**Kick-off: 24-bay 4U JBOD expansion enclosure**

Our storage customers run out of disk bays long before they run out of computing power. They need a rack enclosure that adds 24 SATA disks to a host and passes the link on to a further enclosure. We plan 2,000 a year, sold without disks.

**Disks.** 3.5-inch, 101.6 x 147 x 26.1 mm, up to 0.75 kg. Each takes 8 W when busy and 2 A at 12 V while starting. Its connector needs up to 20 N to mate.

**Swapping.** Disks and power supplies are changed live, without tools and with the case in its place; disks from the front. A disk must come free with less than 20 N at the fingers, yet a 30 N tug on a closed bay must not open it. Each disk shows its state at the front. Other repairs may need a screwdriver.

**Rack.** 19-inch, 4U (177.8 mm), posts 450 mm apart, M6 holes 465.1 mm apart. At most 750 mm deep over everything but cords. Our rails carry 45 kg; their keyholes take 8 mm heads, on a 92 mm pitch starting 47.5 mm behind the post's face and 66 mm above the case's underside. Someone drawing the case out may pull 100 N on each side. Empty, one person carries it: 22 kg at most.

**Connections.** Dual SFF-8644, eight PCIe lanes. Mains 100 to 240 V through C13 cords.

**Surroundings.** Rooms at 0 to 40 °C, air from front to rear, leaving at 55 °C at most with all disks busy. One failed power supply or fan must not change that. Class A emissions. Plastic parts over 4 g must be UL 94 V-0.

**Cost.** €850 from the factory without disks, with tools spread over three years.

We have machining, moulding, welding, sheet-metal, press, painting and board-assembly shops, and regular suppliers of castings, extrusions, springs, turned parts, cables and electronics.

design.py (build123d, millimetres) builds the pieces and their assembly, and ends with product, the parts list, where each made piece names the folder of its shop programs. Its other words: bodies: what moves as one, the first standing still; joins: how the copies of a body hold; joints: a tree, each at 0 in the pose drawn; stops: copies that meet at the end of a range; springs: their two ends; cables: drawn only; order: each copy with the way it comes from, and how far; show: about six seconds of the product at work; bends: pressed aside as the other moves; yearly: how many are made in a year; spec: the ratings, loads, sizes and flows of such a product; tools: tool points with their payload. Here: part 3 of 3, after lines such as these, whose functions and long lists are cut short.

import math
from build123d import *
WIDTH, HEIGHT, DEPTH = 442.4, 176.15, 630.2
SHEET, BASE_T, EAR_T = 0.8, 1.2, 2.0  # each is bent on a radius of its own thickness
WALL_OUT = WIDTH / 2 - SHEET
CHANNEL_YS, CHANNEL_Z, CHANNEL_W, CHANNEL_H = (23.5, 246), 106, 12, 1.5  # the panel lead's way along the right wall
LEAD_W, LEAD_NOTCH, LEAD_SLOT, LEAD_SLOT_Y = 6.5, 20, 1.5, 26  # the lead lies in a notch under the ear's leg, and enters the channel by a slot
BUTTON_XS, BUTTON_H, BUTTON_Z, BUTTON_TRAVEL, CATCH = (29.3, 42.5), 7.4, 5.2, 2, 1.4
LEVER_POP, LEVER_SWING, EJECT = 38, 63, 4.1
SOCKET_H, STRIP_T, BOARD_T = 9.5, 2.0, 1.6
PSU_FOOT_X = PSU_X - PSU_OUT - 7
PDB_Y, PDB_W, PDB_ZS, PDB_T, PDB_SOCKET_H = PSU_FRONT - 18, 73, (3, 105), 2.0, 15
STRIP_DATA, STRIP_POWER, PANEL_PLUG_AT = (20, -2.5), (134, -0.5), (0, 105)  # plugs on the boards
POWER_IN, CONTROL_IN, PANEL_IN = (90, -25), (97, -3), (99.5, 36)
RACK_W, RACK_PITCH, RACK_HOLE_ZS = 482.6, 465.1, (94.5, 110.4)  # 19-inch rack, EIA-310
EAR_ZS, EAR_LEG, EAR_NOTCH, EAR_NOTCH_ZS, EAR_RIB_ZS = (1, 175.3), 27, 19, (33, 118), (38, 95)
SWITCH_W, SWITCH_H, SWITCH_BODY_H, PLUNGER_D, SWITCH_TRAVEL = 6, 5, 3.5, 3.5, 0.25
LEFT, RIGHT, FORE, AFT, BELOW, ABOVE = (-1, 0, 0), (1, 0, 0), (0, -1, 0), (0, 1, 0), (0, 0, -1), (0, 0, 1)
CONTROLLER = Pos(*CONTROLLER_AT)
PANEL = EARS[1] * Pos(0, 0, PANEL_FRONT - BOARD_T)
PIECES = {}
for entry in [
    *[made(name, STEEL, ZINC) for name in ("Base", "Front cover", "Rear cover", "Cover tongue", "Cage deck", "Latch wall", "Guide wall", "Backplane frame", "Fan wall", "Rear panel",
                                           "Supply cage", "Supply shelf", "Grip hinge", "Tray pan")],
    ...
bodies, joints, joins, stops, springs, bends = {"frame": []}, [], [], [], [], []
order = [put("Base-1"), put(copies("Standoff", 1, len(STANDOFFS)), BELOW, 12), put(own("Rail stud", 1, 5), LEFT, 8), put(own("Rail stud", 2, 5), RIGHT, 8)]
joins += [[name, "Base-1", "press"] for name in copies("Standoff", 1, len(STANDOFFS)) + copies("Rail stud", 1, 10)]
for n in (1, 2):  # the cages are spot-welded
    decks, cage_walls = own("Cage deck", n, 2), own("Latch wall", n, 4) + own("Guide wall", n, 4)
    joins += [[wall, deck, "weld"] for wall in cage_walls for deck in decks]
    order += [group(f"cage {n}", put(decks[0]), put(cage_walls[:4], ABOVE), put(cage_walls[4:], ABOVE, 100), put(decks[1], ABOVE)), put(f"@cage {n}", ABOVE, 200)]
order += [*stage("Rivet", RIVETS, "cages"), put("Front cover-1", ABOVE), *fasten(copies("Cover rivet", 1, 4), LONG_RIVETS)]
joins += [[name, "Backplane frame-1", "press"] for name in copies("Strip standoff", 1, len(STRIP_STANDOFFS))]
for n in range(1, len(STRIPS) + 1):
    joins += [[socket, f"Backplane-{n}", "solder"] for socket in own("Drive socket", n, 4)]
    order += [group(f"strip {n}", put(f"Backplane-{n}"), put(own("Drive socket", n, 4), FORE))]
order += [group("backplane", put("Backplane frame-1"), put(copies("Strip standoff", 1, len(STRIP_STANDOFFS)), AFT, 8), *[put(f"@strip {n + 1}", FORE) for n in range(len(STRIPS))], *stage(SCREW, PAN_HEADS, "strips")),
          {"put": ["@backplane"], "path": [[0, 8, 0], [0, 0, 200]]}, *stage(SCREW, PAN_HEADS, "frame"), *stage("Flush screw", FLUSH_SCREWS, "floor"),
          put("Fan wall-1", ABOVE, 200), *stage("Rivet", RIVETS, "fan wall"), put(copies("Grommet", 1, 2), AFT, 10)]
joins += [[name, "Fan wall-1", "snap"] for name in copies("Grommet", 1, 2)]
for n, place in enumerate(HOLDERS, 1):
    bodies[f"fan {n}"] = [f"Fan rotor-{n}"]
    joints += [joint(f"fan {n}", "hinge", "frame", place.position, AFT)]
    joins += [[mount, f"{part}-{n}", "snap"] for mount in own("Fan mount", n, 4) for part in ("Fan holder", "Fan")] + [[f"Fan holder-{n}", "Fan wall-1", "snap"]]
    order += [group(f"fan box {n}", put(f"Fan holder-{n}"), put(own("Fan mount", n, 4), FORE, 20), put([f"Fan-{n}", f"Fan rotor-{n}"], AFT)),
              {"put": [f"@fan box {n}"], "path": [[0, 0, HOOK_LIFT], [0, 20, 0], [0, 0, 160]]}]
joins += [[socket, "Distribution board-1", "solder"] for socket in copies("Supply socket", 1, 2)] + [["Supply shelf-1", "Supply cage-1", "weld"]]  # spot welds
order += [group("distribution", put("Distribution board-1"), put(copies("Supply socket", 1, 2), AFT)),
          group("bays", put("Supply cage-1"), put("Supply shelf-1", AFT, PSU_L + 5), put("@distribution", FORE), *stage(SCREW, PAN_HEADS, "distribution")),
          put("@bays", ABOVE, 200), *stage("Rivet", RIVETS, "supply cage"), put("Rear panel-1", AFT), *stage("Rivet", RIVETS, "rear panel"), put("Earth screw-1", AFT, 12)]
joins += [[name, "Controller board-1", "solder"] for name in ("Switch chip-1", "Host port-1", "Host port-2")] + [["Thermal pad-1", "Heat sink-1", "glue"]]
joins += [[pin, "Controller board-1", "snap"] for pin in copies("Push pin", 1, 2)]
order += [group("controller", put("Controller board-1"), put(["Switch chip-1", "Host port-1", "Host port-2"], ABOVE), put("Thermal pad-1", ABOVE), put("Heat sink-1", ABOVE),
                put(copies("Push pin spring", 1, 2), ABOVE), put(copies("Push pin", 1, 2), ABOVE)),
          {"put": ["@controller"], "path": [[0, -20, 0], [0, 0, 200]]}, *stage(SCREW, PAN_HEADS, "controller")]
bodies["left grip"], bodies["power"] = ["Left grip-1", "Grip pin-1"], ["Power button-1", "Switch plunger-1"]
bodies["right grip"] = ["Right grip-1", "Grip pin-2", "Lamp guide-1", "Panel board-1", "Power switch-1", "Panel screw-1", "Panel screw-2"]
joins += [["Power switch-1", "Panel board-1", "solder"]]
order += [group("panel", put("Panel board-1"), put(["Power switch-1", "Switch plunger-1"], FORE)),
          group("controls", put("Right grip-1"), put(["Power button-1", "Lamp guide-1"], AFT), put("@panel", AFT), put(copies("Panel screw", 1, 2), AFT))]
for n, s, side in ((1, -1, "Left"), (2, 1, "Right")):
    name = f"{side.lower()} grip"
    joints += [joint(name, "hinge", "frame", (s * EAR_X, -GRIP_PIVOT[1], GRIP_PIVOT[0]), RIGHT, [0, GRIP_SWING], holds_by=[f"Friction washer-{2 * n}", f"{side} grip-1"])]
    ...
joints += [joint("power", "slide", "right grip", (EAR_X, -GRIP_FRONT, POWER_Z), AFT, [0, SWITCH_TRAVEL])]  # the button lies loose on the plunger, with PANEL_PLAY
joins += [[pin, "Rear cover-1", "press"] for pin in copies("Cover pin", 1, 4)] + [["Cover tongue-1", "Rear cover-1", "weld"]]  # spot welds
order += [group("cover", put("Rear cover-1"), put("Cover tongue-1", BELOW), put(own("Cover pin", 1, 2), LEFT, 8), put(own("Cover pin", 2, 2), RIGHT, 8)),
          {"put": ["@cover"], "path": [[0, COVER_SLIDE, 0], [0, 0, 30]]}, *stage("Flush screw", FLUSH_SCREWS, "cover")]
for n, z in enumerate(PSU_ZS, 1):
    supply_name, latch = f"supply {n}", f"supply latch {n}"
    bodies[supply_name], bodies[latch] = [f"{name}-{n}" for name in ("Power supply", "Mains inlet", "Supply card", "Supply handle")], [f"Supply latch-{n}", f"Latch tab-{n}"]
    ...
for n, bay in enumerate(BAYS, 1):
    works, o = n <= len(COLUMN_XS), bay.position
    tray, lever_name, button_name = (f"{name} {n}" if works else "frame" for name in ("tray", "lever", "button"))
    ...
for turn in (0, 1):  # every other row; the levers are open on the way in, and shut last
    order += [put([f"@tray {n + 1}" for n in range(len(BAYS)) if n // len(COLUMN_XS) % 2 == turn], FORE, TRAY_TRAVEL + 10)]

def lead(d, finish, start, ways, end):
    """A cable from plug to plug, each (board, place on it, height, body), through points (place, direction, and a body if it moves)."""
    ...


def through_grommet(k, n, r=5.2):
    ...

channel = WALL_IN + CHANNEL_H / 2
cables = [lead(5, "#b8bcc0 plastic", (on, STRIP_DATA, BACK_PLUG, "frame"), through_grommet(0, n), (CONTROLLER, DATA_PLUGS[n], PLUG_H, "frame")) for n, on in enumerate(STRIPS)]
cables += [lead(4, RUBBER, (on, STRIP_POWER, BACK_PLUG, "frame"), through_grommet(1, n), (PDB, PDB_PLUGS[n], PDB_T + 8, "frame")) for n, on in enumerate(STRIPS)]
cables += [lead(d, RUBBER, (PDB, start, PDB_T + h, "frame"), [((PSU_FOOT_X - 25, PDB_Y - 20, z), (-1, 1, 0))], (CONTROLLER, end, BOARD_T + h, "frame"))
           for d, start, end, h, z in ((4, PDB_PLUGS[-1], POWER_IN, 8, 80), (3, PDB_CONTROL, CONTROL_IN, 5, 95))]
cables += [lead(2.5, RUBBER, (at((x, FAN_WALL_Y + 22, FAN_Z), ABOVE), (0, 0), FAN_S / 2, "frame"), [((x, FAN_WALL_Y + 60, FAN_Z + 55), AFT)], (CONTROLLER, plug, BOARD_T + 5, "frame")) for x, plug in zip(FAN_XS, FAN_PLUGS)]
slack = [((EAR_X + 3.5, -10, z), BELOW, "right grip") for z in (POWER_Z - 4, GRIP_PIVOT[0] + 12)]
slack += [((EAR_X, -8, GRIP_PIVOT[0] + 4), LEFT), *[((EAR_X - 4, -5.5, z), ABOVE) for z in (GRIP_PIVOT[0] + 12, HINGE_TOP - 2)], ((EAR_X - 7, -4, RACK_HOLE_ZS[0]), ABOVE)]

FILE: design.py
under_ear = [((WALL_OUT + 2.5, -EAR_T, CHANNEL_Z), AFT), *[((WALL_OUT - BASE_T / 2, y, CHANNEL_Z), AFT) for y in (3, EAR_NOTCH - 1)], ((WALL_OUT + CHANNEL_H + 0.4, LEAD_SLOT_Y - 2, CHANNEL_Z), AFT)]
cables += [lead(0.8, "white plastic", (PANEL, PANEL_PLUG_AT, -2, "right grip"),
                [*slack, *under_ear, ((WALL_OUT + 1, LEAD_SLOT_Y, CHANNEL_Z), LEFT), ((channel, LEAD_SLOT_Y + 4, CHANNEL_Z), AFT),
                 ((channel, CHANNEL_YS[1] - 25, CHANNEL_Z), AFT), *through_grommet(1, 0, 0), ((PSU_FOOT_X - 40, PDB_Y, 120), AFT)], (CONTROLLER, PANEL_IN, BOARD_T + 2, "frame"))]

SHOWN = 2

product = {
    "name": "24-bay 4U JBOD disk expansion enclosure", "yearly": 2000, "pieces": PIECES,
    "bodies": bodies, "joints": joints, "joins": joins, "stops": stops, "springs": springs, "bends": bends, "cables": cables, "order": order,
    "spec": {
        "size": [RACK_W, None, HEIGHT], "grams": 18700, "volts": 230, "watts": 240,
        "mates": [["Left ear-1", "rack 19 4U"], ["Tray pan-1", "drive 3.5 bay"], ["Supply cage-1", "CRPS bay"], ["Power supply-1", "CRPS"], ["Mains inlet-1", "C14"], ["Fan holder-1", "fan 80 seat"]],
        "swap": {"pull": FORE, "grip": f"Lever-{SHOWN}", "release": f"button {SHOWN}", "tools": False},
        "air": {"in": FORE, "watts": 240, "rise": 15},
        "loads": [{"joint": f"lever {SHOWN}", "newtons": 30}, {"on": "Left grip-1", "newtons": 100, "way": FORE}],
    },
    "show": [
        {"move": {"power": SWITCH_TRAVEL}, "seconds": 0.2},
        {"light": True, "move": {"power": 0, "fan 1": 720, "fan 2": 720, "fan 3": 720}, "seconds": 0.5},
        {"move": {f"button {SHOWN}": BUTTON_TRAVEL}, "seconds": 0.4},
        {"move": {f"lever {SHOWN}": LEVER_POP}, "seconds": 0.5},
        {"move": {f"lever {SHOWN}": LEVER_SWING, f"tray {SHOWN}": EJECT, f"button {SHOWN}": 0}, "seconds": 0.7},
        {"move": {f"tray {SHOWN}": 150}, "seconds": 1.6},
        {"move": {f"tray {SHOWN}": EJECT}, "seconds": 1.4},
        {"move": {f"lever {SHOWN}": LEVER_POP, f"tray {SHOWN}": 0, f"button {SHOWN}": BUTTON_TRAVEL}, "seconds": 0.6},
        {"move": {f"lever {SHOWN}": 0}, "seconds": 0.4},
        {"move": {f"button {SHOWN}": 0}, "seconds": 0.2},
    ],
}
